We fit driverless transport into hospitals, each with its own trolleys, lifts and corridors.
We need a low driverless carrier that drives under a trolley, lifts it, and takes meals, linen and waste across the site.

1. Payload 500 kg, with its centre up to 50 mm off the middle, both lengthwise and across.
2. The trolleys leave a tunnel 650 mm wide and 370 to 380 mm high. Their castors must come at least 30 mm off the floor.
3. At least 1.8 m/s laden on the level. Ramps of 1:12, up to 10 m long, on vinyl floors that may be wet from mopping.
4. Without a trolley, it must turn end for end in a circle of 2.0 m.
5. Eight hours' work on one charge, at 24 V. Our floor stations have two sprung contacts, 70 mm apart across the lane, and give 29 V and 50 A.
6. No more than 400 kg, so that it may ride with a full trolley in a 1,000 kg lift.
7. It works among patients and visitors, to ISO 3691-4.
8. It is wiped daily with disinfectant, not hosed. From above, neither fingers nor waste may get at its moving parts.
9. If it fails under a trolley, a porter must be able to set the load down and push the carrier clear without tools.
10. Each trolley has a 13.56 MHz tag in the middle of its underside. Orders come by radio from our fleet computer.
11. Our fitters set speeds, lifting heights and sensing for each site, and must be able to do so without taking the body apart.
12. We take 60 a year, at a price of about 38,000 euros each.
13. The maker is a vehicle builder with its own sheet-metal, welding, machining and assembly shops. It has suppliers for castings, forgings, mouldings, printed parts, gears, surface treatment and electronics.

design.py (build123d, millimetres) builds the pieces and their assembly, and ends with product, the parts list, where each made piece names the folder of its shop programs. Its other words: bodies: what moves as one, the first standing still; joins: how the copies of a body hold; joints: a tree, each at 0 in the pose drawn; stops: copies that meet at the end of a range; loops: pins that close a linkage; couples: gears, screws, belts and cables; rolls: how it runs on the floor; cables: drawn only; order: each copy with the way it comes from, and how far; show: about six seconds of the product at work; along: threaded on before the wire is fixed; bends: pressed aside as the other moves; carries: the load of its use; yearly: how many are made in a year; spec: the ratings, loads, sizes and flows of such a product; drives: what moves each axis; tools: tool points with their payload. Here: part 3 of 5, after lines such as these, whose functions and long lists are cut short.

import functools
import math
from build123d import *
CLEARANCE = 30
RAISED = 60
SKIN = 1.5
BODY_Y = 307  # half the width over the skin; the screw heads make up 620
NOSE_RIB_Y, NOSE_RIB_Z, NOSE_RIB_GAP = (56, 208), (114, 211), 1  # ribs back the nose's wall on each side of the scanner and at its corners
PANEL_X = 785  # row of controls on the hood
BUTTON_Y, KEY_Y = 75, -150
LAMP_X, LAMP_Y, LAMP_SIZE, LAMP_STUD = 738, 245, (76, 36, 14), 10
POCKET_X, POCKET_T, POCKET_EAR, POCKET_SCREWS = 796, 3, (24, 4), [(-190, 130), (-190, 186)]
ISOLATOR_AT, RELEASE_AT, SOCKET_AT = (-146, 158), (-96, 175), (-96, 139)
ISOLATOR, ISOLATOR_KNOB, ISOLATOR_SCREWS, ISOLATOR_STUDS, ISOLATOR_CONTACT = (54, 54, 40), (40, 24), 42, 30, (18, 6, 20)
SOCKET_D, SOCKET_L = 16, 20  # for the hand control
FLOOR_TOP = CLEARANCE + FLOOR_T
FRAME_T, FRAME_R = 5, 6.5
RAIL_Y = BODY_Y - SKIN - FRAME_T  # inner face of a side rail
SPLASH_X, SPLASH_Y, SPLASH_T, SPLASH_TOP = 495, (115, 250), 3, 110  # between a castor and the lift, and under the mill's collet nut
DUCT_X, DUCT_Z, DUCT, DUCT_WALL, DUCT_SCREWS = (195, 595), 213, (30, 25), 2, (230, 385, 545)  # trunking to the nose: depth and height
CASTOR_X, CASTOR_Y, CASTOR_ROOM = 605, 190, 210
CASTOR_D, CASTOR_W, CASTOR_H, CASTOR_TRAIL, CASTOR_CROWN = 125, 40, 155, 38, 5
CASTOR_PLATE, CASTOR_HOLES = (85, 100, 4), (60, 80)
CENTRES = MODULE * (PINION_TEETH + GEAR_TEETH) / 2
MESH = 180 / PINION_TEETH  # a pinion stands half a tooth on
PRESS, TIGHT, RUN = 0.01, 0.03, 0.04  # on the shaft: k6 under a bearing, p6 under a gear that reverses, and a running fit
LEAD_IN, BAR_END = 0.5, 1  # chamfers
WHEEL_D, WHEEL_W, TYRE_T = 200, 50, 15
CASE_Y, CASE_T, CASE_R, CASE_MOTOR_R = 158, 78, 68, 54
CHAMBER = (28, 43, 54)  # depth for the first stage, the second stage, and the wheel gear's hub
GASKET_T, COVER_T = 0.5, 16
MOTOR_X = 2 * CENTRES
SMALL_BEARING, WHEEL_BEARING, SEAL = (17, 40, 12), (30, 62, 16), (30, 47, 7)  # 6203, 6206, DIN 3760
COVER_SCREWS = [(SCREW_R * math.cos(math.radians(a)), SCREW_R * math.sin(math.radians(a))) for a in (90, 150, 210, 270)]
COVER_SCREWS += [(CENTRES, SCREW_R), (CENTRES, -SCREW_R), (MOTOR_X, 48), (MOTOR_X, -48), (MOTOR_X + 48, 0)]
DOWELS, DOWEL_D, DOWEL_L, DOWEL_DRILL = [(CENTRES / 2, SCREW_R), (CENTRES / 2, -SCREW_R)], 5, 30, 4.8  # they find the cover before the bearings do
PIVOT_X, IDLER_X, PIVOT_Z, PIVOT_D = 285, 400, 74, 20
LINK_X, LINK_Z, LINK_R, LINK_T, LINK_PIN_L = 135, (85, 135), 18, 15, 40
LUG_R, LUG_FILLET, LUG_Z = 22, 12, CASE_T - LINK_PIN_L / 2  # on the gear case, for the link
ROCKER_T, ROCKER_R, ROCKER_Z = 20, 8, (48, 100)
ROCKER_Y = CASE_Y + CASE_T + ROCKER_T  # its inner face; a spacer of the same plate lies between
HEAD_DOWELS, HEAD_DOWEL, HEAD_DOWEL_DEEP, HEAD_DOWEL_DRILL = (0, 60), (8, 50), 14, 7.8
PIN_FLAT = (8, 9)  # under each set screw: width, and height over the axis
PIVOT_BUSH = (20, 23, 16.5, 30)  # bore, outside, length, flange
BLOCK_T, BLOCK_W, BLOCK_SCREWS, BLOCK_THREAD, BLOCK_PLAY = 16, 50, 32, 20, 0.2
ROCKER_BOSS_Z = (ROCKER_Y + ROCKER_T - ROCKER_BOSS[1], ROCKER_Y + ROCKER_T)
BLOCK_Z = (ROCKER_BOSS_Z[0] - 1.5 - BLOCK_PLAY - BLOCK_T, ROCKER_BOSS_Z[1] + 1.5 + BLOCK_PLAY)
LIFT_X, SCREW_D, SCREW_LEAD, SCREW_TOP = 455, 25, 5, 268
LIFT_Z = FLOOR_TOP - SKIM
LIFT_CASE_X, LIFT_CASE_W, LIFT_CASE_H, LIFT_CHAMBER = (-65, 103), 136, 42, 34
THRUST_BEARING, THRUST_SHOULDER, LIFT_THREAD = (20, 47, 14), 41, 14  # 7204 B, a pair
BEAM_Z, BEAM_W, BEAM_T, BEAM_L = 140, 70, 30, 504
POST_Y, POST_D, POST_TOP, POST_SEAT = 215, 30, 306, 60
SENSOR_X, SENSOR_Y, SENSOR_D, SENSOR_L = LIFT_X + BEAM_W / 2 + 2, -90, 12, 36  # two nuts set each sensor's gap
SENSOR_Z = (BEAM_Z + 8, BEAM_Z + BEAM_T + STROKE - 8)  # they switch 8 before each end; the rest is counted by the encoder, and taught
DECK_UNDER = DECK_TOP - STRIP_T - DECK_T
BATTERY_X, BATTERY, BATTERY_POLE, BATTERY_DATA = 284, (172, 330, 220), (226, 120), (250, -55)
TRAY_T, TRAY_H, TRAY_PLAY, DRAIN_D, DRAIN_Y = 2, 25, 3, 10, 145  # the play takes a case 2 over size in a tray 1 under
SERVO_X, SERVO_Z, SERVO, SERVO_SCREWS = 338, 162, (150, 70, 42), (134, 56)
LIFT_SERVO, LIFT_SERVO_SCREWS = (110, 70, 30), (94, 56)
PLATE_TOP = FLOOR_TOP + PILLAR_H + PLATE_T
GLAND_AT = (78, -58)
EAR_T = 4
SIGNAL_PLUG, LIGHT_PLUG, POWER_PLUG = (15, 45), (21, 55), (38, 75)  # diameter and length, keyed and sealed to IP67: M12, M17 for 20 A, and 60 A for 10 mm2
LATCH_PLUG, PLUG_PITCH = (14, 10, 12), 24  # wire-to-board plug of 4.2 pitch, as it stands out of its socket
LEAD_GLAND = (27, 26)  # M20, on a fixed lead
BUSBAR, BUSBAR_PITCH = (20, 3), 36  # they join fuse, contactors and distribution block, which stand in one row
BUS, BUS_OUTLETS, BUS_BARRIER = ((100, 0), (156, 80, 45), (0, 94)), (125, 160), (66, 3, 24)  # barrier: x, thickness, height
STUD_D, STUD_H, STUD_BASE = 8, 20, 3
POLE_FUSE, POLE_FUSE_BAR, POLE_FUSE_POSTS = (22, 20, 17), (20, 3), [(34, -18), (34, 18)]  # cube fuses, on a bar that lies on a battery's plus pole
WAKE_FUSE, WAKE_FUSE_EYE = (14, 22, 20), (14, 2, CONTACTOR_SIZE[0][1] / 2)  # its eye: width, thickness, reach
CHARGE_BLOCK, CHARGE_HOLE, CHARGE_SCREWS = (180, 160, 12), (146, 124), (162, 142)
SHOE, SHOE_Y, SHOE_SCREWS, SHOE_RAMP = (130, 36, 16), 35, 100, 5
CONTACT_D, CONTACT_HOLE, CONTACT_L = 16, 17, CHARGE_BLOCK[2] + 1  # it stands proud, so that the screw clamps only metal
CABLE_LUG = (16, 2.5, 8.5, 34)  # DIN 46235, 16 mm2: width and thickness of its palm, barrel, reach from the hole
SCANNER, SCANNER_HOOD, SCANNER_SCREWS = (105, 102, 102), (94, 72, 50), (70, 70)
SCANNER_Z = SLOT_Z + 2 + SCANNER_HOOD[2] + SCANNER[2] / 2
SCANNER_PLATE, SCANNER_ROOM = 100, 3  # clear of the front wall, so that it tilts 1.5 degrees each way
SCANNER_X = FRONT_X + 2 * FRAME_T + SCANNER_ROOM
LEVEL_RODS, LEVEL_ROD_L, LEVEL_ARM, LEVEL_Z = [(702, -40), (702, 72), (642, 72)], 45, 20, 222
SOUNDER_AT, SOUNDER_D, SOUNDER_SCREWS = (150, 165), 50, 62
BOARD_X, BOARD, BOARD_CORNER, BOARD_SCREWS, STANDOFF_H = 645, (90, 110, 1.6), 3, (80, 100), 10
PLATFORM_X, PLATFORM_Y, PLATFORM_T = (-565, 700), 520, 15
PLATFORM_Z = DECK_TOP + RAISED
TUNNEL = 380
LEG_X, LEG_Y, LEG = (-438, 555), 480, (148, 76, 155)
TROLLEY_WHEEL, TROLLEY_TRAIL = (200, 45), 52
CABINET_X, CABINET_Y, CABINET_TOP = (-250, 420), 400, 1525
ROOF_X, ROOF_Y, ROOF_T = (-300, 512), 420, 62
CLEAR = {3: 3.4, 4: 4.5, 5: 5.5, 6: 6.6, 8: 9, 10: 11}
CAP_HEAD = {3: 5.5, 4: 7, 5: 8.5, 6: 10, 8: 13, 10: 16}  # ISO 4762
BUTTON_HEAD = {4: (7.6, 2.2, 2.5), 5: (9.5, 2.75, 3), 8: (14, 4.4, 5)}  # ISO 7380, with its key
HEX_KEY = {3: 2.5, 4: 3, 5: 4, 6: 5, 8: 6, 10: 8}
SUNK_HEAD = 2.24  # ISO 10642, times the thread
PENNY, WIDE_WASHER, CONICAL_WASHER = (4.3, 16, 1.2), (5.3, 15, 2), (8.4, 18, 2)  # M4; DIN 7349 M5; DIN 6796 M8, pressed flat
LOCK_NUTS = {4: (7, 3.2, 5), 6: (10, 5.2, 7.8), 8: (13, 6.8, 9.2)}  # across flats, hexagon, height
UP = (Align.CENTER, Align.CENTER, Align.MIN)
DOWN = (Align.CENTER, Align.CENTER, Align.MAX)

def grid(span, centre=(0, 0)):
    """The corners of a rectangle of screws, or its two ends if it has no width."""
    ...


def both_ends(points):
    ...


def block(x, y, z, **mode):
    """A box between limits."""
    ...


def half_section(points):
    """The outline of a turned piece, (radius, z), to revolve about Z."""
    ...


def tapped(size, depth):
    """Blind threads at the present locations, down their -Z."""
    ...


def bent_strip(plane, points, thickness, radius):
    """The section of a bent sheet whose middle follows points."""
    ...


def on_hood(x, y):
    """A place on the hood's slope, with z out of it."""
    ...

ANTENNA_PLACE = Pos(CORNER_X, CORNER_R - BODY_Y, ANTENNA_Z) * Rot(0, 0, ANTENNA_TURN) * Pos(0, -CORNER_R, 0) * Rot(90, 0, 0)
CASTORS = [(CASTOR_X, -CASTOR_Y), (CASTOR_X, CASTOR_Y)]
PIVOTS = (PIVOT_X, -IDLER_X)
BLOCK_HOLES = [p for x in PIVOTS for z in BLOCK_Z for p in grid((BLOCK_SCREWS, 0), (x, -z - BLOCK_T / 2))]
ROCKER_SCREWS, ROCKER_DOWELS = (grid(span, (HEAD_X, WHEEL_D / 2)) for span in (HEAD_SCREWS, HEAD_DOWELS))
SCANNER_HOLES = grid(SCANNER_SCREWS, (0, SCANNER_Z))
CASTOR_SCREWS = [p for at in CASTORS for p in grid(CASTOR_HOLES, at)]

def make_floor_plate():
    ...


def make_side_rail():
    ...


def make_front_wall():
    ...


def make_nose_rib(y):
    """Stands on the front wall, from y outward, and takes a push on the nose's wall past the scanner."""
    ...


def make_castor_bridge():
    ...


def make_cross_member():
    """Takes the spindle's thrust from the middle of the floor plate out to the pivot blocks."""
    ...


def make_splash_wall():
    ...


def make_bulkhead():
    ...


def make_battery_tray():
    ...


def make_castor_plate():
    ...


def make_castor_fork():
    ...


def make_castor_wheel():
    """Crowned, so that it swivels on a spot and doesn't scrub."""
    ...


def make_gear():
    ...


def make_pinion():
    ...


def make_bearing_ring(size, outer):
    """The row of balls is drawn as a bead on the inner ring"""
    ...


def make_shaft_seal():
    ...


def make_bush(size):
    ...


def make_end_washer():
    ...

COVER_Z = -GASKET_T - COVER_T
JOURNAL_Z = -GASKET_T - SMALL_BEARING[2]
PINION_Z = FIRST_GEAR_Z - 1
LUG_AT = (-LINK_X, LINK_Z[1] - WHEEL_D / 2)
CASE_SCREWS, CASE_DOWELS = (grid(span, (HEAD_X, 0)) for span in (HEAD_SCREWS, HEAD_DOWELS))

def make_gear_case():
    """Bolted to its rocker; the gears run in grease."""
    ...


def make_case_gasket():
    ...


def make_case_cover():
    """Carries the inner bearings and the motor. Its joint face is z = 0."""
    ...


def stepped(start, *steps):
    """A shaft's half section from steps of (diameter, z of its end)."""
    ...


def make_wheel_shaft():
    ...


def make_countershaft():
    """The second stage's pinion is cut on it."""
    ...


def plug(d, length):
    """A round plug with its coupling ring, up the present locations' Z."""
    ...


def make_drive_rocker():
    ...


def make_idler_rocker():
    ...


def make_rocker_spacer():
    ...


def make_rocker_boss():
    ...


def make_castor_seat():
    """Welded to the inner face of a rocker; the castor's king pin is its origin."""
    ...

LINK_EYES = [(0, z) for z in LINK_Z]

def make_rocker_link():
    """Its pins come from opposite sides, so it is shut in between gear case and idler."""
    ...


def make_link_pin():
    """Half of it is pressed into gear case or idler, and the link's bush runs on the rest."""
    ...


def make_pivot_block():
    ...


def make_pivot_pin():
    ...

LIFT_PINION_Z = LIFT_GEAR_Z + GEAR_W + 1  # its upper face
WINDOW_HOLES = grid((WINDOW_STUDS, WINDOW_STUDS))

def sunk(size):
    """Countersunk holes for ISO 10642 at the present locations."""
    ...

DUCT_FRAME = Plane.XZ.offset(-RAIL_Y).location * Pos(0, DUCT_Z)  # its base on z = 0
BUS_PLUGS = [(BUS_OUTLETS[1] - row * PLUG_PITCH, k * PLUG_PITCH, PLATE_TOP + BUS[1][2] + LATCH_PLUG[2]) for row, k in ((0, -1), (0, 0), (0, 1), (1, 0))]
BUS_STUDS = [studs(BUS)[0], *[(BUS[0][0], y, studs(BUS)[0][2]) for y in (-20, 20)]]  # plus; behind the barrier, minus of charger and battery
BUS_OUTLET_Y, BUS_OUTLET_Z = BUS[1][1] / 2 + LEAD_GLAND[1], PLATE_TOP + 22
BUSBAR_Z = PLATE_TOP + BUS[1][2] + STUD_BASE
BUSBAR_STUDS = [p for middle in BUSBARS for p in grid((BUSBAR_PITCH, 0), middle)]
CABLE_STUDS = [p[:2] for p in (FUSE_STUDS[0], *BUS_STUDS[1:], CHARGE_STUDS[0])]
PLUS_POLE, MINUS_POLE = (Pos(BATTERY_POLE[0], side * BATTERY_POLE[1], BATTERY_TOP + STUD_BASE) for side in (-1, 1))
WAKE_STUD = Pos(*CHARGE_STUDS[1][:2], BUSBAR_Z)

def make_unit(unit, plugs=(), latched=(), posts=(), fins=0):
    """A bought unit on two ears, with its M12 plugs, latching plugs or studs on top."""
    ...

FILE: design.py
def make_distribution_block():
    (x, _), (_, width, height), _ = BUS
    with BuildPart() as box:
        add(make_unit(BUS, latched=BUS_PLUGS, posts=BUS_STUDS))
        with Locations((BUS_BARRIER[0] - x, 0, height)):
            Box(BUS_BARRIER[1], width, BUS_BARRIER[2], align=UP)
        with Locations(*[Location((outlet - x, side * width / 2, BUS_OUTLET_Z - PLATE_TOP), (-90 * side, 0, 0)) for outlet in BUS_OUTLETS for side in (-1, 1)]):
            plug(*LEAD_GLAND)
    return box.part


def make_busbar():
    with BuildPart() as bar:
        with BuildSketch():
            RectangleRounded(BUSBAR_PITCH + BUSBAR[0], BUSBAR[0], 4)
            with Locations(*grid((BUSBAR_PITCH, 0))):
                Circle(CLEAR[8] / 2, mode=Mode.SUBTRACT)
        extrude(amount=BUSBAR[1])
    return bar.part


ISOLATOR_HOLES, ISOLATOR_POSTS = grid((ISOLATOR_SCREWS, ISOLATOR_SCREWS)), grid((ISOLATOR_STUDS, 0))


def make_isolator():
    """It lies behind its panel with z = 0."""
    with BuildPart() as body:
        Box(*ISOLATOR, align=DOWN)
        fillet(body.edges().filter_by(Axis.Z), 5)
        with Locations((0, ISOLATOR[1] / 2, -ISOLATOR[2] / 2)):  # auxiliary contact
            Box(*ISOLATOR_CONTACT, align=(Align.CENTER, Align.MIN, Align.CENTER))
        Hole(5.05, 15)  # for the knob's spindle
        with Locations((0, 0, -12)):  # and for its cam
            Cylinder(8.1, 3, align=DOWN, mode=Mode.SUBTRACT)
        with Locations(*ISOLATOR_HOLES):
            Hole(4 / 2, 10)  # M4
        with Locations(*[(*p, -ISOLATOR[2]) for p in ISOLATOR_POSTS]):
            Cylinder(7, STUD_BASE, align=DOWN)
            Cylinder(STUD_D / 2, STUD_H, align=DOWN)
    return body.part


def make_isolator_knob():
    d, high = ISOLATOR_KNOB
    with BuildPart() as knob:
        with Locations((0, 0, 0.1)):
            Cylinder(d / 2, high / 3, align=UP)
            Cylinder(5, 15, align=DOWN)
        with Locations((0, 0, -12.1)):
            Cylinder(8, 2.8, align=DOWN)
        with BuildSketch(Plane.XY.offset(high / 3)):
            SlotOverall(d - 2, 12, rotation=90)
        extrude(amount=2 * high / 3)
        fillet(knob.edges().group_by(Axis.Z)[-1], 3)
    return knob.part


def make_service_socket():
    with BuildPart() as socket:
        Cylinder(SOCKET_D / 2 + 3, 10, align=UP)  # with its cap on
        fillet(socket.edges().group_by(Axis.Z)[-1], 2)
        Cylinder(SOCKET_D / 2, SOCKET_L, align=DOWN)
    return socket.part


# A drive's own frame: its base on z = 0, y up. Its sockets, none of which looks up: motor, feedback, supply, control.
SERVO_ELBOW, SERVO_ELBOW_AT, SERVO_SIGNALS = (40, 40, 43), (-40, 12), grid((PLUG_PITCH, 0), (36, -22))  # the supply's socket is angled
SERVO_SOCKETS = [Location((SERVO[0] / 2, 14, SERVO[2] / 2), (0, 90, 0)), Pos(*SERVO_SIGNALS[1], SERVO[2]),
                 Location((SERVO_ELBOW_AT[0] + SERVO_ELBOW[0] / 2, SERVO_ELBOW_AT[1], SERVO[2] + SERVO_ELBOW[2] - SERVO_ELBOW[1] / 2), (0, 90, 0)), Pos(*SERVO_SIGNALS[0], SERVO[2])]
LIFT_SERVO_SOCKETS = [Location((end * LIFT_SERVO[0] / 2, y, LIFT_SERVO[2] / 2 + 2), (0, 90 * end, 0)) for end in (1, -1) for y in (12, -16)]
SERVO_PLUGS, LIFT_SERVO_PLUGS = (POWER_PLUG, SIGNAL_PLUG) * 2, (LIGHT_PLUG, SIGNAL_PLUG) * 2


def make_drive(size, screws, places, plugs, elbow=False):
    with BuildPart() as drive:
        with BuildSketch():
            RectangleRounded(*size[:2], 3)
        extrude(amount=size[2])
        with Locations(*[(*p, size[2]) for p in grid(screws)]):
            CounterBoreHole(CLEAR[4] / 2, 5, size[2] - EAR_T)
        for socket, plug_size in zip(places, plugs):
            with Locations(socket):
                plug(*plug_size)
        if elbow:
            with Locations((*SERVO_ELBOW_AT, SERVO[2])):
                Box(*SERVO_ELBOW, align=UP)
    return drive.part


SHOE_HOLES, CONTACT_HOLES, CHARGE_TOP = grid((SHOE_SCREWS, 2 * SHOE_Y)), grid((0, 2 * SHOE_Y)), FLOOR_TOP + CHARGE_BLOCK[2]


def make_charge_block():
    with BuildPart() as insulator:
        with BuildSketch():
            RectangleRounded(*CHARGE_BLOCK[:2], 8)
            for d, places in ((CLEAR[6], grid(CHARGE_SCREWS)), (CLEAR[8], SHOE_HOLES), (CONTACT_HOLE, CONTACT_HOLES)):
                with Locations(*places):
                    Circle(d / 2, mode=Mode.SUBTRACT)
        extrude(amount=CHARGE_BLOCK[2])
    return insulator.part


def make_charge_shoe():
    """Rides up on the sprung contact of the charging station."""
    with BuildPart() as shoe:
        Box(*SHOE, align=DOWN)
        chamfer(shoe.edges().group_by(Axis.Z)[0].filter_by(Axis.Y), SHOE_RAMP)
        with Locations((0, 0), *grid((SHOE_SCREWS, 0))):
            Hole(8 / 2)  # M8
    return shoe.part


def make_contact_sleeve():
    """Carries the charge from the shoe through the block to the cable's lug."""
    with BuildPart() as sleeve:
        Cylinder(CONTACT_D / 2, CONTACT_L, align=UP)
        chamfer(sleeve.edges().filter_by(GeomType.CIRCLE), LEAD_IN)
        Hole(CLEAR[8] / 2)
    return sleeve.part


def make_cable_lug():
    width, t, barrel, reach = CABLE_LUG
    with BuildPart() as lug:
        with BuildSketch(), Locations((-width / 2, 0)):
            RectangleRounded(width + 8, width, 6, align=(Align.MIN, Align.CENTER))
        extrude(amount=t)
        with Locations(Location((reach, 0, barrel / 2 + 0.2), (0, 90, 0))):
            Cylinder(barrel / 2, reach - 12, align=DOWN)
            Cylinder(barrel / 2 - 1.5, reach - 18, align=DOWN, mode=Mode.SUBTRACT)
        Hole(CONICAL_WASHER[0] / 2)
    return lug.part


def make_scanner_plate():
    """Its top reaches back over the front wall, and round the nose board to the rods."""
    x, z = SCANNER_X - FRAME_T / 2, LEVEL_Z + FRAME_T / 2
    _, (front, side), (back, _) = LEVEL_RODS
    with BuildPart() as plate:
        extrude(bent_strip(Plane.XZ, [(x, SCANNER_Z - SCANNER_PLATE / 2), (x, z), (front - LEVEL_ARM / 2, z)], FRAME_T, FRAME_R), SCANNER_PLATE / 2, both=True)
        with BuildSketch(Plane.XY.offset(LEVEL_Z)):
            SlotCenterPoint((front, side / 2), (front, side), LEVEL_ARM)
            SlotCenterPoint(((front + back) / 2, side), (front, side), LEVEL_ARM)
        extrude(amount=FRAME_T)
        with Locations(Plane.XY.offset(z)), Locations(*LEVEL_RODS):
            Hole(CLEAR[6] / 2, FRAME_T)
        with Locations(*[Location((SCANNER_X - FRAME_T, *p), (0, -90, 0)) for p in SCANNER_HOLES]):
            sunk(5)
    return plate.part


SCANNER_PLUG = (10, 32, SCANNER[2] / 2 + 22)  # where the leads enter its system plug, from the middle of its back


def make_scanner():
    """Hung upside down, so that it looks out close to the floor."""
    with BuildPart() as scanner:
        Box(*SCANNER, align=(Align.MIN, Align.CENTER, Align.CENTER))
        fillet(scanner.edges().filter_by(Axis.Z).group_by(Axis.X)[-1], 30)
        block((SCANNER_PLUG[0], 35), (SCANNER_PLUG[1] - 12, SCANNER_PLUG[1] + 12), (SCANNER[2] / 2, SCANNER_PLUG[2] + 8))
        with Locations(*[Location((0, y, z), (0, -90, 0)) for y, z in grid(SCANNER_SCREWS)]):
            tapped(5, 9)
    return scanner.part


def make_scanner_hood():
    with BuildPart() as hood:
        with Locations((SCANNER[0] - SCANNER_HOOD[0] / 2 - 3, 0, -SCANNER[2] / 2)):
            Cone(SCANNER_HOOD[1] / 2, SCANNER_HOOD[0] / 2, SCANNER_HOOD[2], align=DOWN)
    return hood.part


def make_sounder():
    with BuildPart() as sounder:
        with BuildSketch():
            SlotOverall(SOUNDER_SCREWS + 12, 16)
        extrude(amount=EAR_T)
        Cylinder(SOUNDER_D / 2, 26, align=UP)
        with Locations(*grid((SOUNDER_SCREWS, 0))):
            Hole(CLEAR[4] / 2, EAR_T)
        with Locations((0, 0, 26)), PolarLocations(12, 8):
            Hole(2, 4)
    return sounder.part


def make_nose_board():
    with BuildPart() as board:
        with BuildSketch():
            RectangleRounded(*BOARD[:2], BOARD_CORNER)
            with Locations(*grid(BOARD_SCREWS)):
                Circle(3.2 / 2, mode=Mode.SUBTRACT)
        extrude(amount=BOARD[2])
    return board.part


# ================================================================ switches, bush and standoff, to their data sheets
EMERGENCY_STOP_D = 22  # threaded body in the hole
EMERGENCY_STOP_COLLAR = 29.5  # collar diameter
EMERGENCY_STOP_COLLAR_H = 11  # collar height
EMERGENCY_STOP_HEAD = 40  # mushroom head diameter
EMERGENCY_STOP_HEAD_H = 19  # head height
EMERGENCY_STOP_RISE = 39  # head's top above the panel, without a key
EMERGENCY_STOP_TRAVEL = 5  # travel to the latch
EMERGENCY_STOP_KEY_D = 0  # lock barrel in the head, 0 for twist release
EMERGENCY_STOP_PANEL = 2  # panel thickness that it is drawn for
EMERGENCY_STOP_MAX_PANEL = 5  # thickest panel
EMERGENCY_STOP_NUT = 29  # fixing ring diameter
EMERGENCY_STOP_NUT_H = 6  # fixing ring height
EMERGENCY_STOP_DEEP = 47  # depth behind the panel's front, without solder tabs
EMERGENCY_STOP_BLOCK_W = 10  # width of one contact block
EMERGENCY_STOP_BLOCK_L = 38  # length of the contact blocks
EMERGENCY_STOP_BLOCKS = 2  # contact blocks side by side
EMERGENCY_STOP_SCREW = 5.5  # head of a terminal screw, turned from behind (0: solder tabs)
EMERGENCY_STOP_TERM_W = 0  # solder tab's width (0: screw terminals)
EMERGENCY_STOP_TERM_T = 0  # solder tab's thickness
EMERGENCY_STOP_TERM_L = 0  # solder tab's length


def make_emergency_stop_body():
    with BuildPart() as body:
        Cylinder(EMERGENCY_STOP_COLLAR / 2, EMERGENCY_STOP_COLLAR_H, align=(Align.CENTER, Align.CENTER, Align.MIN))
        fillet(body.edges().group_by(Axis.Z)[-1], 1.2)
        Cylinder(EMERGENCY_STOP_D / 2, EMERGENCY_STOP_MAX_PANEL + EMERGENCY_STOP_NUT_H + 2, rotation=(180, 0, 0), align=(Align.CENTER, Align.CENTER, Align.MIN))
        with Locations((0, 0, EMERGENCY_STOP_COLLAR_H)):
            Cylinder(0.41 * EMERGENCY_STOP_D + 0.15, 2 * EMERGENCY_STOP_TRAVEL + 2, mode=Mode.SUBTRACT)  # the head's stem slides here
    return body.part

def make_emergency_stop_head():
    with BuildPart() as head:
        with Locations((0, 0, EMERGENCY_STOP_RISE - EMERGENCY_STOP_HEAD_H / 2)):
            Cylinder(EMERGENCY_STOP_HEAD / 2, EMERGENCY_STOP_HEAD_H)
        fillet(head.edges().group_by(Axis.Z)[-1], 0.5 * EMERGENCY_STOP_HEAD_H)
        fillet(head.edges().group_by(Axis.Z)[0], 1.5)
        with Locations((0, 0, EMERGENCY_STOP_COLLAR_H - 0.8)):
            Cylinder(0.41 * EMERGENCY_STOP_D, EMERGENCY_STOP_RISE - EMERGENCY_STOP_COLLAR_H - 2, align=(Align.CENTER, Align.CENTER, Align.MIN))
        if EMERGENCY_STOP_KEY_D:
            with Locations((0, 0, EMERGENCY_STOP_RISE - 1)):
                Cylinder(EMERGENCY_STOP_KEY_D / 2, 5, align=(Align.CENTER, Align.CENTER, Align.MIN))
            with Locations((0, 0, EMERGENCY_STOP_RISE + 4)):
                Box(2, 0.55 * EMERGENCY_STOP_KEY_D, 6, mode=Mode.SUBTRACT)  # keyway
        else:
            with BuildSketch(Plane.XY.offset(EMERGENCY_STOP_RISE)):  # arrows that show the way to turn
                for a in (0, 120, 240):
                    SlotArc(CenterArc((0, 0), 0.19 * EMERGENCY_STOP_HEAD, a, 60), 0.035 * EMERGENCY_STOP_HEAD)
                    with Locations(Location((0.19 * EMERGENCY_STOP_HEAD * math.cos(math.radians(a)), 0.19 * EMERGENCY_STOP_HEAD * math.sin(math.radians(a)), 0), (0, 0, a + 30))):
                        RegularPolygon(0.07 * EMERGENCY_STOP_HEAD, 3)
            extrude(amount=-0.7, mode=Mode.SUBTRACT)
    return head.part


def make_emergency_stop_nut():
    with BuildPart() as nut:
        with Locations((0, 0, -EMERGENCY_STOP_PANEL - EMERGENCY_STOP_NUT_H / 2)):
            Cylinder(EMERGENCY_STOP_NUT / 2, EMERGENCY_STOP_NUT_H)
            with PolarLocations(EMERGENCY_STOP_NUT / 2, 12):
                Cylinder(0.05 * EMERGENCY_STOP_NUT, EMERGENCY_STOP_NUT_H, mode=Mode.SUBTRACT)
            Cylinder(EMERGENCY_STOP_D / 2, EMERGENCY_STOP_NUT_H, mode=Mode.SUBTRACT)
    return nut.part


def make_emergency_stop_contacts():
    top = -EMERGENCY_STOP_MAX_PANEL - EMERGENCY_STOP_NUT_H - 2
    with BuildPart() as contacts:
        with Locations((0, 0, top - 3)):
            Box(EMERGENCY_STOP_COLLAR, EMERGENCY_STOP_COLLAR, 6)  # coupling on the body's end
        fillet(contacts.edges().filter_by(Axis.Z), 2)
        with Locations((0, 0, (top - 6 - EMERGENCY_STOP_DEEP) / 2)):
            with GridLocations(EMERGENCY_STOP_BLOCK_W, 0, EMERGENCY_STOP_BLOCKS, 1):
                Box(EMERGENCY_STOP_BLOCK_W - 0.3, EMERGENCY_STOP_BLOCK_L, EMERGENCY_STOP_DEEP + top - 6)
        if EMERGENCY_STOP_SCREW:
            with GridLocations(EMERGENCY_STOP_BLOCK_W, EMERGENCY_STOP_BLOCK_L, EMERGENCY_STOP_BLOCKS, 2):
                with Locations((0, 0, 8 - EMERGENCY_STOP_DEEP)):
                    Box(4.5, 12, 4.5, mode=Mode.SUBTRACT)  # the wire goes in at the block's end
            with GridLocations(EMERGENCY_STOP_BLOCK_W, EMERGENCY_STOP_BLOCK_L - 10, EMERGENCY_STOP_BLOCKS, 2):
                with Locations((0, 0, -EMERGENCY_STOP_DEEP)):
                    Cylinder(EMERGENCY_STOP_SCREW / 2 + 0.5, 6, mode=Mode.SUBTRACT)
                with Locations((0, 0, 2.2 - EMERGENCY_STOP_DEEP)):
                    Cylinder(EMERGENCY_STOP_SCREW / 2, 2.4)  # terminal screw, sunk
                with Locations((0, 0, 1 - EMERGENCY_STOP_DEEP)):
                    Box(EMERGENCY_STOP_SCREW, 1, 1.6, mode=Mode.SUBTRACT)
        else:
            with Locations((0, 0, -EMERGENCY_STOP_DEEP - EMERGENCY_STOP_TERM_L / 2)):
                with GridLocations(EMERGENCY_STOP_BLOCK_W, EMERGENCY_STOP_BLOCK_L - 1.6 * EMERGENCY_STOP_TERM_W, EMERGENCY_STOP_BLOCKS, 2):
                    Box(EMERGENCY_STOP_TERM_W, EMERGENCY_STOP_TERM_T, EMERGENCY_STOP_TERM_L)
    return contacts.part


INDUSTRIAL_PUSH_BUTTON_BEZEL = 29.5  # bezel diameter
INDUSTRIAL_PUSH_BUTTON_BEZEL_H = 11  # bezel height
INDUSTRIAL_PUSH_BUTTON_THREAD = 22  # barrel thread, major diameter
INDUSTRIAL_PUSH_BUTTON_BUTTON = 22.5  # button diameter
INDUSTRIAL_PUSH_BUTTON_RAISE = 6  # button's top above the bezel
INDUSTRIAL_PUSH_BUTTON_TRAVEL = 4  # button travel
INDUSTRIAL_PUSH_BUTTON_PANEL = 2  # panel thickness for which the nut is drawn
INDUSTRIAL_PUSH_BUTTON_BLOCKS = [-10, 10]  # x of each contact block's middle
INDUSTRIAL_PUSH_BUTTON_BLOCK_L = 40  # contact block length, along y
INDUSTRIAL_PUSH_BUTTON_DEPTH = 52  # depth behind the panel's front


def make_industrial_push_button_barrel():
    with BuildPart() as barrel:
        with Locations((0, 0, INDUSTRIAL_PUSH_BUTTON_BEZEL_H / 2)):
            Cylinder(INDUSTRIAL_PUSH_BUTTON_BEZEL / 2, INDUSTRIAL_PUSH_BUTTON_BEZEL_H)
        chamfer(barrel.edges().sort_by(Axis.Z)[-1], 2.2)
        with Locations((0, 0, -9)):
            Cylinder(INDUSTRIAL_PUSH_BUTTON_THREAD / 2, 18)
        with Locations((0, 0, 1)):
            Cylinder(INDUSTRIAL_PUSH_BUTTON_BUTTON / 2 + 0.15, 20, align=(Align.CENTER, Align.CENTER, Align.MIN), mode=Mode.SUBTRACT)
        with Locations((0, INDUSTRIAL_PUSH_BUTTON_THREAD / 2, -0.8)):
            Box(3, 2.4, 1.6)  # key for the notch in the panel
    return barrel.part


def make_industrial_push_button_button():
    with BuildPart() as button:
        with Locations((0, 0, 1.2 + INDUSTRIAL_PUSH_BUTTON_TRAVEL)):
            Cylinder(INDUSTRIAL_PUSH_BUTTON_BUTTON / 2, INDUSTRIAL_PUSH_BUTTON_BEZEL_H + INDUSTRIAL_PUSH_BUTTON_RAISE - 1.2 - INDUSTRIAL_PUSH_BUTTON_TRAVEL, align=(Align.CENTER, Align.CENTER, Align.MIN))
        fillet(button.edges().sort_by(Axis.Z)[-1], 0.8)
    return button.part


def make_industrial_push_button_nut():
    with BuildPart() as nut:
        with BuildSketch(Plane.XY.offset(-INDUSTRIAL_PUSH_BUTTON_PANEL)):
            Circle(14)
            with PolarLocations(14, 12):
                Circle(1, mode=Mode.SUBTRACT)  # grips for the ring spanner
            Circle(INDUSTRIAL_PUSH_BUTTON_THREAD / 2 + 0.05, mode=Mode.SUBTRACT)
        extrude(amount=-5)
    return nut.part


def make_industrial_push_button_blocks():
    with BuildPart() as blocks:
        with BuildSketch(Plane.XY.offset(-14)):
            RectangleRounded(30, INDUSTRIAL_PUSH_BUTTON_BLOCK_L, 2)  # collar that clips on the barrel
        extrude(amount=-10)
        with Locations((0, 0, -14)):
            Cylinder(INDUSTRIAL_PUSH_BUTTON_THREAD / 2 + 0.05, 8, mode=Mode.SUBTRACT)
        with Locations(*[(x, 0, -12 - INDUSTRIAL_PUSH_BUTTON_DEPTH / 2) for x in INDUSTRIAL_PUSH_BUTTON_BLOCKS]):
            Box(9.6, INDUSTRIAL_PUSH_BUTTON_BLOCK_L - 2, INDUSTRIAL_PUSH_BUTTON_DEPTH - 24)
        with Locations(*[(x, s * (INDUSTRIAL_PUSH_BUTTON_BLOCK_L / 2 - 6), -INDUSTRIAL_PUSH_BUTTON_DEPTH) for x in INDUSTRIAL_PUSH_BUTTON_BLOCKS for s in (-1, 1)]):
            Cylinder(3.3, 8, mode=Mode.SUBTRACT)  # terminal screws
        with Locations(*[(x, s * (INDUSTRIAL_PUSH_BUTTON_BLOCK_L / 2 - 6), -INDUSTRIAL_PUSH_BUTTON_DEPTH + 3) for x in INDUSTRIAL_PUSH_BUTTON_BLOCKS for s in (-1, 1)]):
            Cylinder(2.8, 2.4)
            Box(6, 0.8, 1.2, align=(Align.CENTER, Align.CENTER, Align.MAX), mode=Mode.SUBTRACT)
    return blocks.part


KEY_SELECTOR_SWITCH_BEZEL = 30  # bezel diameter
KEY_SELECTOR_SWITCH_RIM = 9  # bezel height above the panel
KEY_SELECTOR_SWITCH_FACE = 19  # diameter of the turning part in the bezel
KEY_SELECTOR_SWITCH_TALL = 42  # highest point above the panel
KEY_SELECTOR_SWITCH_DRAWN = 45
KEY_SELECTOR_SWITCH_PANEL = 2  # panel thickness that the nut is drawn for
KEY_SELECTOR_SWITCH_BLOCKS = 2  # contact blocks, side by side
KEY_SELECTOR_SWITCH_DEPTH = 45  # depth behind the panel's front, without wires


def make_key_selector_switch_head():
    with BuildPart() as head:
        with Locations((0, 0, KEY_SELECTOR_SWITCH_RIM / 2)):
            Cylinder(KEY_SELECTOR_SWITCH_BEZEL / 2, KEY_SELECTOR_SWITCH_RIM)
        chamfer(head.edges().group_by(Axis.Z)[-1], 1.5)
        with Locations((0, 0, -8)):
            Cylinder(11, 16)  # M22 barrel through the panel
        with Locations((0, 11.5, -0.4 * KEY_SELECTOR_SWITCH_PANEL)):
            Box(3, 2.4, 0.8 * KEY_SELECTOR_SWITCH_PANEL)  # lug that sits in the hole's notch
        with Locations((0, 0, KEY_SELECTOR_SWITCH_RIM / 2 + 1)):
            Cylinder(KEY_SELECTOR_SWITCH_FACE / 2 + 0.15, KEY_SELECTOR_SWITCH_RIM - 2, mode=Mode.SUBTRACT)  # pocket for the turning part
        with Locations((0, 0, -9)):
            Cylinder(8, 14, mode=Mode.SUBTRACT)
    return head.part


def make_key_selector_switch_nut():
    with BuildPart() as nut:
        with Locations((0, 0, -KEY_SELECTOR_SWITCH_PANEL - 2.5)):
            Cylinder(14.3, 5)
            Cylinder(11, 5, mode=Mode.SUBTRACT)
            with PolarLocations(14.6, 12):
                Cylinder(1.2, 5, mode=Mode.SUBTRACT)  # grips for the ring spanner
    return nut.part


def make_key_selector_switch_lock():
    with BuildPart() as lock:
        with Locations((0, 0, KEY_SELECTOR_SWITCH_RIM / 2 + 1.75)):
            Cylinder(KEY_SELECTOR_SWITCH_FACE / 2, KEY_SELECTOR_SWITCH_RIM - 0.5)
        chamfer(lock.edges().group_by(Axis.Z)[-1], 0.6)
        with Locations((0, 0, (KEY_SELECTOR_SWITCH_RIM + KEY_SELECTOR_SWITCH_TALL) / 2 - 6)):
            Box(2, 8, KEY_SELECTOR_SWITCH_TALL - KEY_SELECTOR_SWITCH_RIM - 12)  # the key's blade
        with BuildSketch(Plane.YZ):
            with Locations((0, KEY_SELECTOR_SWITCH_TALL - 10)):
                RectangleRounded(24, 20, 7)
            with Locations((0, KEY_SELECTOR_SWITCH_TALL - 5)):
                Circle(2.5, mode=Mode.SUBTRACT)  # for a key ring
        extrude(amount=1, both=True)
    return lock.part.rotate(Axis.Z, KEY_SELECTOR_SWITCH_DRAWN)


def make_key_selector_switch_contacts():
    deep = KEY_SELECTOR_SWITCH_DEPTH - 20
    with BuildPart() as block:
        with Locations((0, 0, -16)):
            Box(30, 34, 8)  # carrier, clamped on the barrel
        with Locations((0, 0, -14)):
            Cylinder(11.05, 4, mode=Mode.SUBTRACT)
        with Locations((0, 0, -20 - deep / 2)):
            with GridLocations(20, 1, KEY_SELECTOR_SWITCH_BLOCKS, 1):
                Box(9.8, 40, deep)
        with Locations((0, 0, -KEY_SELECTOR_SWITCH_DEPTH)):
            with GridLocations(20, 30, KEY_SELECTOR_SWITCH_BLOCKS, 2):
                Cylinder(3.3, 8, mode=Mode.SUBTRACT)
        with Locations((0, 0, -KEY_SELECTOR_SWITCH_DEPTH + 3)):
            with GridLocations(20, 30, KEY_SELECTOR_SWITCH_BLOCKS, 2):
                Cylinder(2.9, 2)  # terminal screws
                with Locations((0, 0, -1)):
                    Box(5, 0.8, 1.2, mode=Mode.SUBTRACT)
        with Locations((0, 0, -KEY_SELECTOR_SWITCH_DEPTH + 8)):
            with GridLocations(20, 40, KEY_SELECTOR_SWITCH_BLOCKS, 2):
                Box(5, 8, 4, mode=Mode.SUBTRACT)  # wire entries
    return block.part


WRAPPED_BUSH_BORE = POST_D + 2 * RUN  # as fitted
WRAPPED_BUSH_OD = 34  # housing bore
WRAPPED_BUSH_L = 20  # length
WRAPPED_BUSH_WALL = 2.0  # wall thickness
WRAPPED_BUSH_CH = 1  # length of the 20 degree lead-in outside


def make_wrapped_bush_bush():
    lead = WRAPPED_BUSH_CH * math.tan(math.radians(20))
    with BuildPart() as bush:
        Cylinder(WRAPPED_BUSH_OD / 2, WRAPPED_BUSH_L, align=(Align.CENTER, Align.CENTER, Align.MIN))
        chamfer(bush.edges().filter_by(GeomType.CIRCLE), WRAPPED_BUSH_CH, lead, reference=bush.faces().filter_by(GeomType.CYLINDER)[0])
        Cylinder(WRAPPED_BUSH_BORE / 2, 3 * WRAPPED_BUSH_L, mode=Mode.SUBTRACT)
        chamfer(bush.edges().filter_by(GeomType.CIRCLE).filter_by(lambda e: abs(e.radius - WRAPPED_BUSH_BORE / 2) < 0.01), 0.2 * WRAPPED_BUSH_WALL)
        with Locations((0, -WRAPPED_BUSH_OD / 2, 0)):
            Box(0.1 + 0.008 * WRAPPED_BUSH_OD, WRAPPED_BUSH_OD, 3 * WRAPPED_BUSH_L, mode=Mode.SUBTRACT)  # the joint
    return bush.part


HEXAGON_STANDOFF_MALE_M = 3  # both threads, major diameter
HEXAGON_STANDOFF_MALE_PITCH = 0.5  # thread pitch
HEXAGON_STANDOFF_MALE_L = 10  # length of the hexagon, the height that it gives
HEXAGON_STANDOFF_MALE_STUD = 6  # stud length
HEXAGON_STANDOFF_MALE_AF = 5.5  # width across flats
HEXAGON_STANDOFF_MALE_DEPTH = 6  # female thread depth


def make_hexagon_standoff_male_standoff():
    up, down = (Align.CENTER, Align.CENTER, Align.MIN), (Align.CENTER, Align.CENTER, Align.MAX)
    with BuildPart() as standoff:
        Cylinder(0.59 * HEXAGON_STANDOFF_MALE_AF, HEXAGON_STANDOFF_MALE_L, align=up)
        chamfer(standoff.edges().filter_by(GeomType.CIRCLE), 0.08 * HEXAGON_STANDOFF_MALE_AF)  # turned ends, which cut the hexagon's corners
        with BuildSketch():
            RegularPolygon(HEXAGON_STANDOFF_MALE_AF / 2, 6, major_radius=False, rotation=30)
        extrude(amount=HEXAGON_STANDOFF_MALE_L, mode=Mode.INTERSECT)
        with Locations((0, 0, HEXAGON_STANDOFF_MALE_L)):
            Cylinder(HEXAGON_STANDOFF_MALE_M / 2, HEXAGON_STANDOFF_MALE_DEPTH, align=down, mode=Mode.SUBTRACT)  # female thread, at its major diameter
        Cylinder(HEXAGON_STANDOFF_MALE_M / 2 - 0.65 * HEXAGON_STANDOFF_MALE_PITCH, 1.5 * HEXAGON_STANDOFF_MALE_PITCH, align=down)  # undercut
        with Locations((0, 0, -1.5 * HEXAGON_STANDOFF_MALE_PITCH)):
            Cylinder(HEXAGON_STANDOFF_MALE_M / 2, HEXAGON_STANDOFF_MALE_STUD - 1.5 * HEXAGON_STANDOFF_MALE_PITCH, align=down)  # stud
        chamfer(standoff.edges().group_by(Axis.Z)[0], 0.6 * HEXAGON_STANDOFF_MALE_PITCH)
    return standoff.part


# ================================================================ fasteners: the head bears on z = 0, the shank points down
def hex_socket(size, top, depth):
    with BuildSketch(Plane.XY.offset(top - depth)) as socket:
        RegularPolygon(size / 2, 6, major_radius=False)
    return socket.sketch


def shank(size, length):
    return [(size / 2, 0.6 - length), (size / 2 - 0.6, -length), (0, -length)]


@functools.cache
def make_cap_screw(size, length):
    r = CAP_HEAD[size] / 2
    with BuildPart() as screw:
        revolve(half_section([(0, size), (r - 0.08 * size, size), (r, 0.9 * size), (r, 0), (size / 2, 0), *shank(size, length)]), Axis.Z)
        extrude(hex_socket(HEX_KEY[size], size, 0.55 * size), size, mode=Mode.SUBTRACT)
    return screw.part


@functools.cache
def make_button_screw(size, length):
    d, high, key = BUTTON_HEAD[size]
    with BuildPart() as screw:
        with BuildSketch(Plane.XZ):
            with BuildLine():
                Polyline((d / 2, 0.4), (d / 2, 0), (size / 2, 0), *shank(size, length), (0, high), (0.2 * d, high))
                RadiusArc((0.2 * d, high), (d / 2, 0.4), 0.6 * d)
            make_face()
        revolve(axis=Axis.Z)
        extrude(hex_socket(key, high, 0.7 * high), high, mode=Mode.SUBTRACT)
    return screw.part


@functools.cache
def make_sunk_screw(size, length):
    r = SUNK_HEAD * size / 2
    with BuildPart() as screw:
        revolve(half_section([(0, 0), (r, 0), (size / 2, size / 2 - r), *shank(size, length)]), Axis.Z)
        extrude(hex_socket(HEX_KEY[size] - 1 + 0.5 * (size == 3), 0, 0.45 * size), size, mode=Mode.SUBTRACT)
    return screw.part


def make_set_screw(size, length):
    with BuildPart() as screw:
        revolve(half_section([(0, 0), (size / 2, 0), *shank(size, length)]), Axis.Z)
        extrude(hex_socket(size / 2, 0, size / 2), size, mode=Mode.SUBTRACT)
    return screw.part


def make_rod(d, length):
    with BuildPart() as rod:
        Cylinder(d / 2, length, align=DOWN)
        chamfer(rod.edges().filter_by(GeomType.CIRCLE), LEAD_IN)
    return rod.part


def make_dowel(d, length):
    with BuildPart() as dowel:
        Cylinder(d / 2, length, align=UP)
        chamfer(dowel.edges().filter_by(GeomType.CIRCLE), d / 10)
    return dowel.part


def make_plain_nut(size):
    across, high, _ = LOCK_NUTS[size]
    with BuildPart() as nut:
        Cylinder(0.58 * across, high, align=UP)
        chamfer(nut.edges().filter_by(GeomType.CIRCLE), 0.8, 0.08 * across, reference=nut.faces().filter_by(GeomType.CYLINDER)[0])
        with BuildSketch():
            RegularPolygon(across / 2, 6, major_radius=False)
        extrude(amount=high, mode=Mode.INTERSECT)
        Hole(size / 2)
    return nut.part


def make_nylon_nut(size):
    across, hexagon, high = LOCK_NUTS[size]
    with BuildPart() as nut:
        with BuildSketch():
            RegularPolygon(across / 2, 6, major_radius=False)
        extrude(amount=hexagon)
        Cylinder(0.46 * across, high, align=UP)
        Hole(size / 2)
    return nut.part


def make_weld_stud(length):
    """ISO 13918 PT, M4; it stands on z = 0."""
    with BuildPart() as stud:
        revolve(stepped(0, (5.5, 1), (4, length)), Axis.Z)
        chamfer(stud.edges().group_by(Axis.Z)[-1], 0.4)
    return stud.part


def make_washer(bore, outside, thickness):
    with BuildPart() as washer:
        Cylinder(outside / 2, thickness, align=UP)
        Hole(bore / 2)
    return washer.part


# ================================================================ the load, which the vehicle only carries
PLATFORM_TOP = PLATFORM_Z + PLATFORM_T
LEG_FOOT = PLATFORM_Z - LEG[2]
TROLLEY_AXLE = PLATFORM_Z - TUNNEL + TROLLEY_WHEEL[0] / 2
ROOF_TOP = CABINET_TOP + ROOF_T
STRAP = [(-292, 1350), (-330, 1080), (-377, PLATFORM_TOP)]  # x and z down the door's edge
CORD_Y = -330


def make_platform():
    with BuildPart() as platform:
        block(PLATFORM_X, (-PLATFORM_Y, PLATFORM_Y), (PLATFORM_Z, PLATFORM_TOP))
        fillet(platform.edges().filter_by(Axis.Z), 15)
        block((PLATFORM_X[0] - 38, PLATFORM_X[0]), (15 - PLATFORM_Y, 30), (PLATFORM_Z + 5, PLATFORM_TOP))  # loading lip
        block((475, 487), (295, 335), (PLATFORM_TOP, PLATFORM_TOP + 35))  # catch
    return platform.part


def make_platform_stop():
    with BuildPart() as stop:
        block((476, 549), (-110, -70), (PLATFORM_TOP, PLATFORM_TOP + 22))
        block((528, 549), (-110, -70), (PLATFORM_TOP, PLATFORM_TOP + 34))
    return stop.part


def make_trolley_leg(trail):
    """A leg with its castor's fork: fixed, or trailing with a brake pedal."""
    with BuildPart() as leg:
        with Locations((0, 0, PLATFORM_Z)):
            Box(*LEG, align=DOWN)
        fillet(leg.edges().filter_by(Axis.Z), 8)
        with Locations((0, 0, LEG_FOOT)):
            Box(LEG[0] - 6, LEG[1] + 10, 6, align=DOWN)
        with BuildSketch(Plane.XZ):
            with Locations((0, LEG_FOOT - 16)):
                Rectangle(90 if trail else LEG[0] - 10, 20)
            with Locations((trail, TROLLEY_AXLE)):
                Circle(20 if trail else 26)
            make_hull()
        extrude(amount=TROLLEY_WHEEL[1] / 2 + 6, both=True)
        with Locations(Location((trail, 0, TROLLEY_AXLE), (90, 0, 0))):
            Cylinder(TROLLEY_WHEEL[0] / 2 + 6, TROLLEY_WHEEL[1] + 4, mode=Mode.SUBTRACT)
            Cylinder(10, TROLLEY_WHEEL[1] + 24)
        if trail:
            with Locations(Location((80, 0, LEG_FOOT - 12), (0, 8, 0))):
                Box(100, 50, 6)
    return leg.part


def make_trolley_wheel():
    with BuildPart() as wheel:
        Cylinder(TROLLEY_WHEEL[0] / 2 - 22, TROLLEY_WHEEL[1] - 6)
        Hole(10)
    return wheel.part


def make_trolley_tyre():
    with BuildPart() as tyre:
        Cylinder(TROLLEY_WHEEL[0] / 2, TROLLEY_WHEEL[1])
        fillet(tyre.edges().filter_by(GeomType.CIRCLE), 12)
        Hole(TROLLEY_WHEEL[0] / 2 - 22)
    return tyre.part


def make_cabinet():
    with BuildPart() as cabinet:
        block(CABINET_X, (-CABINET_Y, CABINET_Y), (PLATFORM_TOP, CABINET_TOP))
        fillet(cabinet.edges().filter_by(Axis.Z), 12)
        with Locations(*[(90, y, z) for y in (-CABINET_Y, CABINET_Y) for z in (882, 1003)]):  # beads
            Cylinder(4, 555, rotation=(0, 90, 0), mode=Mode.SUBTRACT)
        block((CABINET_X[0], CABINET_X[1] - 3), (17 - CABINET_Y, CABINET_Y - 17), (PLATFORM_TOP + 3, CABINET_TOP - 3), mode=Mode.SUBTRACT)
    return cabinet.part


def make_cabinet_door():
    with BuildPart() as door:
        with BuildSketch(Plane.XZ):
            with BuildLine():
                Polyline((CABINET_X[0], PLATFORM_TOP), (CABINET_X[0], CABINET_TOP), (STRAP[0][0], CABINET_TOP), *STRAP, close=True)
            make_face()
        extrude(amount=CABINET_Y - 15, both=True)
        offset(amount=-2, openings=door.faces().sort_by(Axis.X)[-1], kind=Kind.INTERSECTION)
    return door.part


def make_strap():
    with BuildPart() as strap:
        with BuildSketch(Plane.XZ.offset(CABINET_Y - 15)):
            with BuildLine():
                Polyline(*[(x + 3, z) for x, z in STRAP], (STRAP[2][0] - 10, PLATFORM_TOP), (STRAP[2][0] - 18, 750), (STRAP[1][0] - 48, STRAP[1][1]), (STRAP[0][0] - 14, STRAP[0][1]), close=True)
            make_face()
        extrude(amount=3, dir=(0, -1, 0))
    return strap.part


def make_roof():
    with BuildPart() as roof:
        block(ROOF_X, (-ROOF_Y, ROOF_Y), (CABINET_TOP, ROOF_TOP))
        fillet(roof.edges().filter_by(Axis.Z), 25)
        block((CABINET_X[0] + 5, CABINET_X[1] + 60), (20 - CABINET_Y, CABINET_Y - 20), (CABINET_TOP, ROOF_TOP - 4), mode=Mode.SUBTRACT)
        block((ROOF_X[0] + 25, ROOF_X[1] - 25), (ROOF_Y - 40, ROOF_Y), (ROOF_TOP, ROOF_TOP + 62))
        block((ROOF_X[1] - 40, ROOF_X[1]), (25 - ROOF_Y, ROOF_Y - 25), (ROOF_TOP, ROOF_TOP + 90))
    return roof.part


def make_gallery_rail():
    y, z = 30 - ROOF_Y, ROOF_TOP + 48
    with BuildPart() as rail:
        with Locations((ROOF_X[0] + 8, y, z)):
            Cylinder(9, ROOF_X[1] - ROOF_X[0] - 48, rotation=(0, 90, 0), align=UP)
        with Locations((-148, y, ROOF_TOP), (440, y, ROOF_TOP)):
            Cylinder(6, z - ROOF_TOP, align=UP)
    return rail.part


def make_parcel():
    with BuildPart() as parcel:
        with BuildSketch(Plane.XZ.offset(200)):
            with BuildLine():
                Polyline((76, ROOF_TOP), (424, ROOF_TOP), (424, 1705), (313, 1758), (76, 1758), close=True)
            make_face()
        extrude(amount=260, dir=(0, 1, 0))
        fillet(parcel.edges(), 15)
    return parcel.part


def make_push_handle():
    with BuildPart() as handle:
        with Locations((CABINET_X[1] + 45, 0, 1150)):
            Cylinder(14, CABINET_TOP - 1150, align=UP)
        block((CABINET_X[1], CABINET_X[1] + 70), (-18, 18), (1465, 1485))
    return handle.part


def make_handle_bracket():
    with BuildPart() as bracket:
        block((CABINET_X[1], CABINET_X[1] + 70), (-22, 22), (1078, 1150))
        fillet(bracket.edges().filter_by(Axis.Y).group_by(Axis.X)[-1], 8)
    return bracket.part


def make_door_handle():
    with BuildPart() as handle:
        block((-274, -254), (-CABINET_Y - 5, 15 - CABINET_Y), (872, 1056))
        fillet(handle.edges().filter_by(Axis.Y), 6)
    return handle.part


def make_door_latch():
    with BuildPart() as latch:
        block((-326, -300), (-CABINET_Y - 5, 15 - CABINET_Y), (985, 1058))
        block((-300, -280), (-CABINET_Y, 15 - CABINET_Y), (1012, 1030))
    return latch.part


def make_strap_buckle():
    with BuildPart() as buckle:
        block((-405, -300), (-CABINET_Y - 10, 12 - CABINET_Y), (1080, 1135))
        with Locations(Location((-372, -CABINET_Y, 1180), (90, 0, 0))):
            Torus(24, 6)
        block((-378, -366), (-CABINET_Y - 4, 4 - CABINET_Y), (1135, 1158))
    return buckle.part


def make_cord_holder():
    with BuildPart() as holder:
        block((STRAP[0][0] - 52, STRAP[0][0]), (CORD_Y - 25, CORD_Y + 25), (1360, 1420))
        with BuildLine(Plane.XZ.offset(-CORD_Y)) as cord:
            FilletPolyline((-333, 1420), (-333, 1458), (-392, 1458), (-392, 1400), radius=28)
        with BuildSketch(Plane((-333, CORD_Y, 1420))):
            Circle(7)
        sweep(path=cord.wire())
    return holder.part


def make_mains_plug():
    with BuildPart() as plug:
        revolve(half_section([(0, 0), (30, 0), (30, 20), (38, 22), (38, 36), (27, 40), (28, 95), (14, 140), (0, 140)]), Axis.Z)
    return plug.part


# ================================================================ where things sit
ENDS = [Rot(0, 0, 0), Rot(0, 0, 180)]
OVER = Rot(180, 0, 0)
DRIVE = Location((0, -CASE_Y, WHEEL_D / 2), (90, 0, 0))
COUNTER = DRIVE * Pos(CENTRES, 0) * Rot(0, 0, MESH)
MOTOR = DRIVE * Pos(MOTOR_X, 0, COVER_Z)
ROTOR = MOTOR * Rot(0, 0, MESH)
ROCKERS = Rot(90, 0, 0)
DRIVE_ROCKER, IDLER = ROCKERS * Pos(0, 0, ROCKER_Y), ROCKERS * Pos(0, 0, ROCKER_Y + ROCKER_T) * Rot(0, 180, 0)
PIVOT_PLACES = [ROCKERS * Pos(x, PIVOT_Z) for x in PIVOTS]
LINK = ROCKERS * Pos(-LINK_X, 0, ROCKER_Y - (ROCKER_T + LINK_T) / 2)
LIFT = Pos(LIFT_X, 0, LIFT_Z)
GEARMOTOR = LIFT * Pos(CENTRES, 0, LIFT_CASE_H) * OVER
OUTPUT = GEARMOTOR * Rot(0, 0, MESH)
BEAM = Pos(LIFT_X, 0, BEAM_Z + RAISED)
SLEEVES = [BEAM * Pos(0, y) for y in (-POST_Y, POST_Y)]
DECK = Pos(0, 0, RAISED + DECK_UNDER)  # the underside of its sheet
SERVOS = [Pos(SERVO_X, side * RAIL_Y, SERVO_Z) * Rot(0, 0, 90 - 90 * side) * Rot(90, 0, 0) for side in (-1, 1)]  # traction, lift
SCANNER_AT = Pos(SCANNER_X, 0, SCANNER_Z)
BATTERY_AT = Pos(BATTERY_X, 0, FLOOR_TOP + TRAY_T)
SENSORS = [Location((SENSOR_X, SENSOR_Y, z), (0, 90, 0)) for z in SENSOR_Z]
LAMPS = [on_hood(LAMP_X, y) for y in (-LAMP_Y, LAMP_Y)]
STOP, KEY_SWITCH, BUTTONS = on_hood(PANEL_X, 0), on_hood(PANEL_X, KEY_Y), [on_hood(PANEL_X, y) for y in (-BUTTON_Y, BUTTON_Y)]
ANTENNA_NUT = ANTENNA_PLACE * Pos(0, 0, -SKIN - 0.4)
IN_POCKET = Plane.YZ.offset(POCKET_X).location
ISOLATOR_PLACE, RELEASE, SERVICE_SOCKET = IN_POCKET * Pos(*ISOLATOR_AT, -POCKET_T), IN_POCKET * Pos(RELEASE_AT), IN_POCKET * Pos(SOCKET_AT)
DUCTS = [DUCT_FRAME, ENDS[1] * DUCT_FRAME, ENDS[1] * Pos(0, 0, 2 * DUCT_Z) * OVER * DUCT_FRAME]  # to each nose, and to the service pocket
CONTACT = Pos(0, -SHOE_Y, FLOOR_TOP) * Rot(0, 0, math.degrees(math.atan2(GLAND_AT[1] + SHOE_Y, GLAND_AT[0])))  # its lug points at the gland
FLANK = Plane.XZ.offset(BODY_Y).location
FAR_FLANK = Plane((0, BODY_Y, 0), (1, 0, 0), (0, 1, 0)).location


def at(points, z, frame=Pos()):
    return [frame * Pos(*p, z) for p in points]


def facing(x, points):
    """Places on a face that looks along +x."""
    return [Plane.YZ.offset(x).location * Pos(p) for p in points]


def both_flanks(points):
    return [FLANK * Pos(x, z) for x, z in points] + [FAR_FLANK * Pos(x, -z) for x, z in points]


def pair(part, *places):
    """Copies at these places in both halves of the vehicle."""
    return [end * place * part for end in ENDS for place in places or [Pos()]]


def each(part, *places):
    return [place * part for place in places]


if __name__ == "__main__":
    gear, pinion, end_washer, conical_washer = make_gear(), make_pinion(), make_end_washer(), make_washer(*CONICAL_WASHER)
    small_bearings = [DRIVE * Pos(0, 0, JOURNAL_Z), COUNTER * Pos(0, 0, JOURNAL_Z), COUNTER * Pos(0, 0, CHAMBER[1])]
    thrust_bearings = [LIFT * Pos(0, 0, LIFT_CASE_H + k * THRUST_BEARING[2]) for k in (0, 1)]
    drive_pinion, lift_pinion = ROTOR * Pos(0, 0, PINION_Z - COVER_Z), OUTPUT * Pos(0, 0, LIFT_CASE_H - LIFT_PINION_Z)
    blocks = [pivot * Pos(0, 0, z) for pivot in PIVOT_PLACES for z in BLOCK_Z]
    bushes = [place for pivot in PIVOT_PLACES for place in (pivot * Pos(0, 0, ROCKER_BOSS_Z[0]) * OVER, pivot * Pos(0, 0, ROCKER_BOSS_Z[1]))]
    bushes += [LINK * Pos(*LINK_EYES[0], LINK_T), LINK * Pos(LINK_EYES[1]) * OVER]
    castors = at(both_ends(CASTORS), CASTOR_H)
    penny, small_nut, large_nut, skin_screw = make_washer(*PENNY), make_nylon_nut(4), make_nylon_nut(8), make_button_screw(5, 8)
    under_deck = lambda z: at(WINDOW_HOLES, z, DECK * OVER)
    rear = lambda part, *places: each(part, *[ENDS[1] * place for place in places or [Pos()]])
    key_head, key_lock, key_nut, key_contacts = make_key_selector_switch_head(), make_key_selector_switch_lock(), make_key_selector_switch_nut(), make_key_selector_switch_contacts()
    hubs = [Location((x + trail, y, TROLLEY_AXLE), (90, 0, 0)) for x, trail in zip(LEG_X, (0, TROLLEY_TRAIL)) for y in (-LEG_Y, LEG_Y)]
    on_plate = lambda unit: Pos(*unit[0], PLATE_TOP)
    terminals = [*at(BUSBAR_STUDS, BUSBAR_Z + BUSBAR[1]), *at(CABLE_STUDS, BUSBAR_Z), WAKE_STUD * Pos(0, 0, WAKE_FUSE_EYE[1])]
    terminals += [end * pole for end in ENDS for pole in (PLUS_POLE * Pos(0, 0, POLE_FUSE_BAR[1]), MINUS_POLE)]
    terminals += [p for count, end in enumerate(ENDS, 1) for p in at(POLE_FUSE_POSTS[:count], POLE_FUSE[2] + STUD_BASE, end * PLUS_POLE)]
    terminals += [p * OVER for p in at(ISOLATOR_POSTS, -ISOLATOR[2] - STUD_BASE, ENDS[1] * ISOLATOR_PLACE)]
    assembly = Compound(children=[
        Pos() * make_floor_plate(),  # Floor plate-1
        *pair(make_side_rail()),  # Side rail
        *pair(make_front_wall()),  # Front wall
        *pair(make_nose_rib(NOSE_RIB_Y[0]), *at(grid((0, 2 * NOSE_RIB_Y[0] + FRAME_T)), 0)),  # Nose rib
        *pair(make_nose_rib(NOSE_RIB_Y[1]), *at(grid((0, 2 * NOSE_RIB_Y[1] + FRAME_T)), 0)),  # Corner rib
        *pair(make_castor_bridge()),  # Castor bridge
        *pair(make_bulkhead()),  # Bulkhead
        *pair(make_cross_member()),  # Cross member
        *pair(make_splash_wall(), *[Pos(SPLASH_X, side * sum(SPLASH_Y) / 2, FLOOR_TOP) for side in (-1, 1)]),  # Splash wall
        *pair(make_battery_tray(), Pos(BATTERY_X, 0, FLOOR_TOP)),  # Battery tray
        *each(make_castor_plate(), *castors),  # Castor plate
        *each(make_castor_fork(), *castors),  # Castor fork
        *each(make_castor_wheel(), *castors),  # Castor wheel
        *pair(make_cap_screw(8, 16), *[p * OVER for p in at(CASTOR_SCREWS, CASTOR_H - CASTOR_PLATE[2])]),  # Castor screw

        *pair(make_drive_rocker(), DRIVE_ROCKER),  # Drive rocker
        *pair(make_idler_rocker(), IDLER),  # Idler rocker
        *pair(make_rocker_boss(), *[p * Pos(0, 0, ROCKER_BOSS_Z[0]) for p in PIVOT_PLACES]),  # Rocker boss
        *pair(make_castor_seat(), Pos(CASTOR_X, -CASTOR_Y, CASTOR_H), Pos(-CASTOR_X, -CASTOR_Y, CASTOR_H)),  # Castor seat
        *pair(make_rocker_link(), LINK),  # Rocker link
        *pair(make_link_pin(), DRIVE * Pos(*LUG_AT, LUG_Z), IDLER * Pos(LINK_X, LINK_Z[0])),  # Link pin
        *pair(make_bush(PIVOT_BUSH), *bushes),  # Pivot bush

        *pair(make_pivot_pin(), *blocks[::2]),  # Pivot pin
        *pair(make_pivot_block(), *blocks),  # Pivot block
        *pair(make_set_screw(6, 10), *[p * Location((0, PIN_FLAT[1] + 10, BLOCK_T / 2), (-90, 0, 0)) for p in blocks]),  # Set screw
        *pair(make_sunk_screw(8, 25), *[p * OVER for p in at(BLOCK_HOLES, CLEARANCE)]),  # Block screw
        *pair(make_rocker_spacer(), DRIVE_ROCKER * Pos(0, 0, -ROCKER_T)),  # Rocker spacer
        *pair(make_dowel(*HEAD_DOWEL), *at(CASE_DOWELS, CASE_T - HEAD_DOWEL_DEEP, DRIVE)),  # Rocker dowel
        *pair(make_cap_screw(10, 60), *at(ROCKER_SCREWS, ROCKER_T, DRIVE_ROCKER)),  # Rocker screw

        *pair(make_gear_case(), DRIVE),  # Gear case
        *pair(make_case_gasket(), DRIVE),  # Case gasket
        *pair(make_case_cover(), DRIVE * Pos(0, 0, -GASKET_T)),  # Case cover
        *pair(make_dowel(DOWEL_D, DOWEL_L), *at(DOWELS, -DOWEL_L / 2, DRIVE)),  # Dowel
        *pair(make_cap_screw(5, 30), *[p * OVER for p in at(COVER_SCREWS, COVER_Z, DRIVE)]),  # Cover screw
        *pair(make_shaft_seal(), DRIVE * Pos(0, 0, CASE_T) * OVER),  # Shaft seal
        *pair(make_bearing_ring(WHEEL_BEARING, True), DRIVE * Pos(0, 0, CHAMBER[2])),  # Wheel bearing outer
        *pair(make_bearing_ring(WHEEL_BEARING, False), DRIVE * Pos(0, 0, CHAMBER[2])),  # Wheel bearing inner
        *pair(make_bearing_ring(SMALL_BEARING, True), *small_bearings),  # Gear bearing outer
        *pair(make_bearing_ring(SMALL_BEARING, False), *small_bearings),  # Gear bearing inner
        *pair(make_wheel_shaft(), DRIVE),  # Wheel shaft
        *pair(make_countershaft(), COUNTER),  # Countershaft
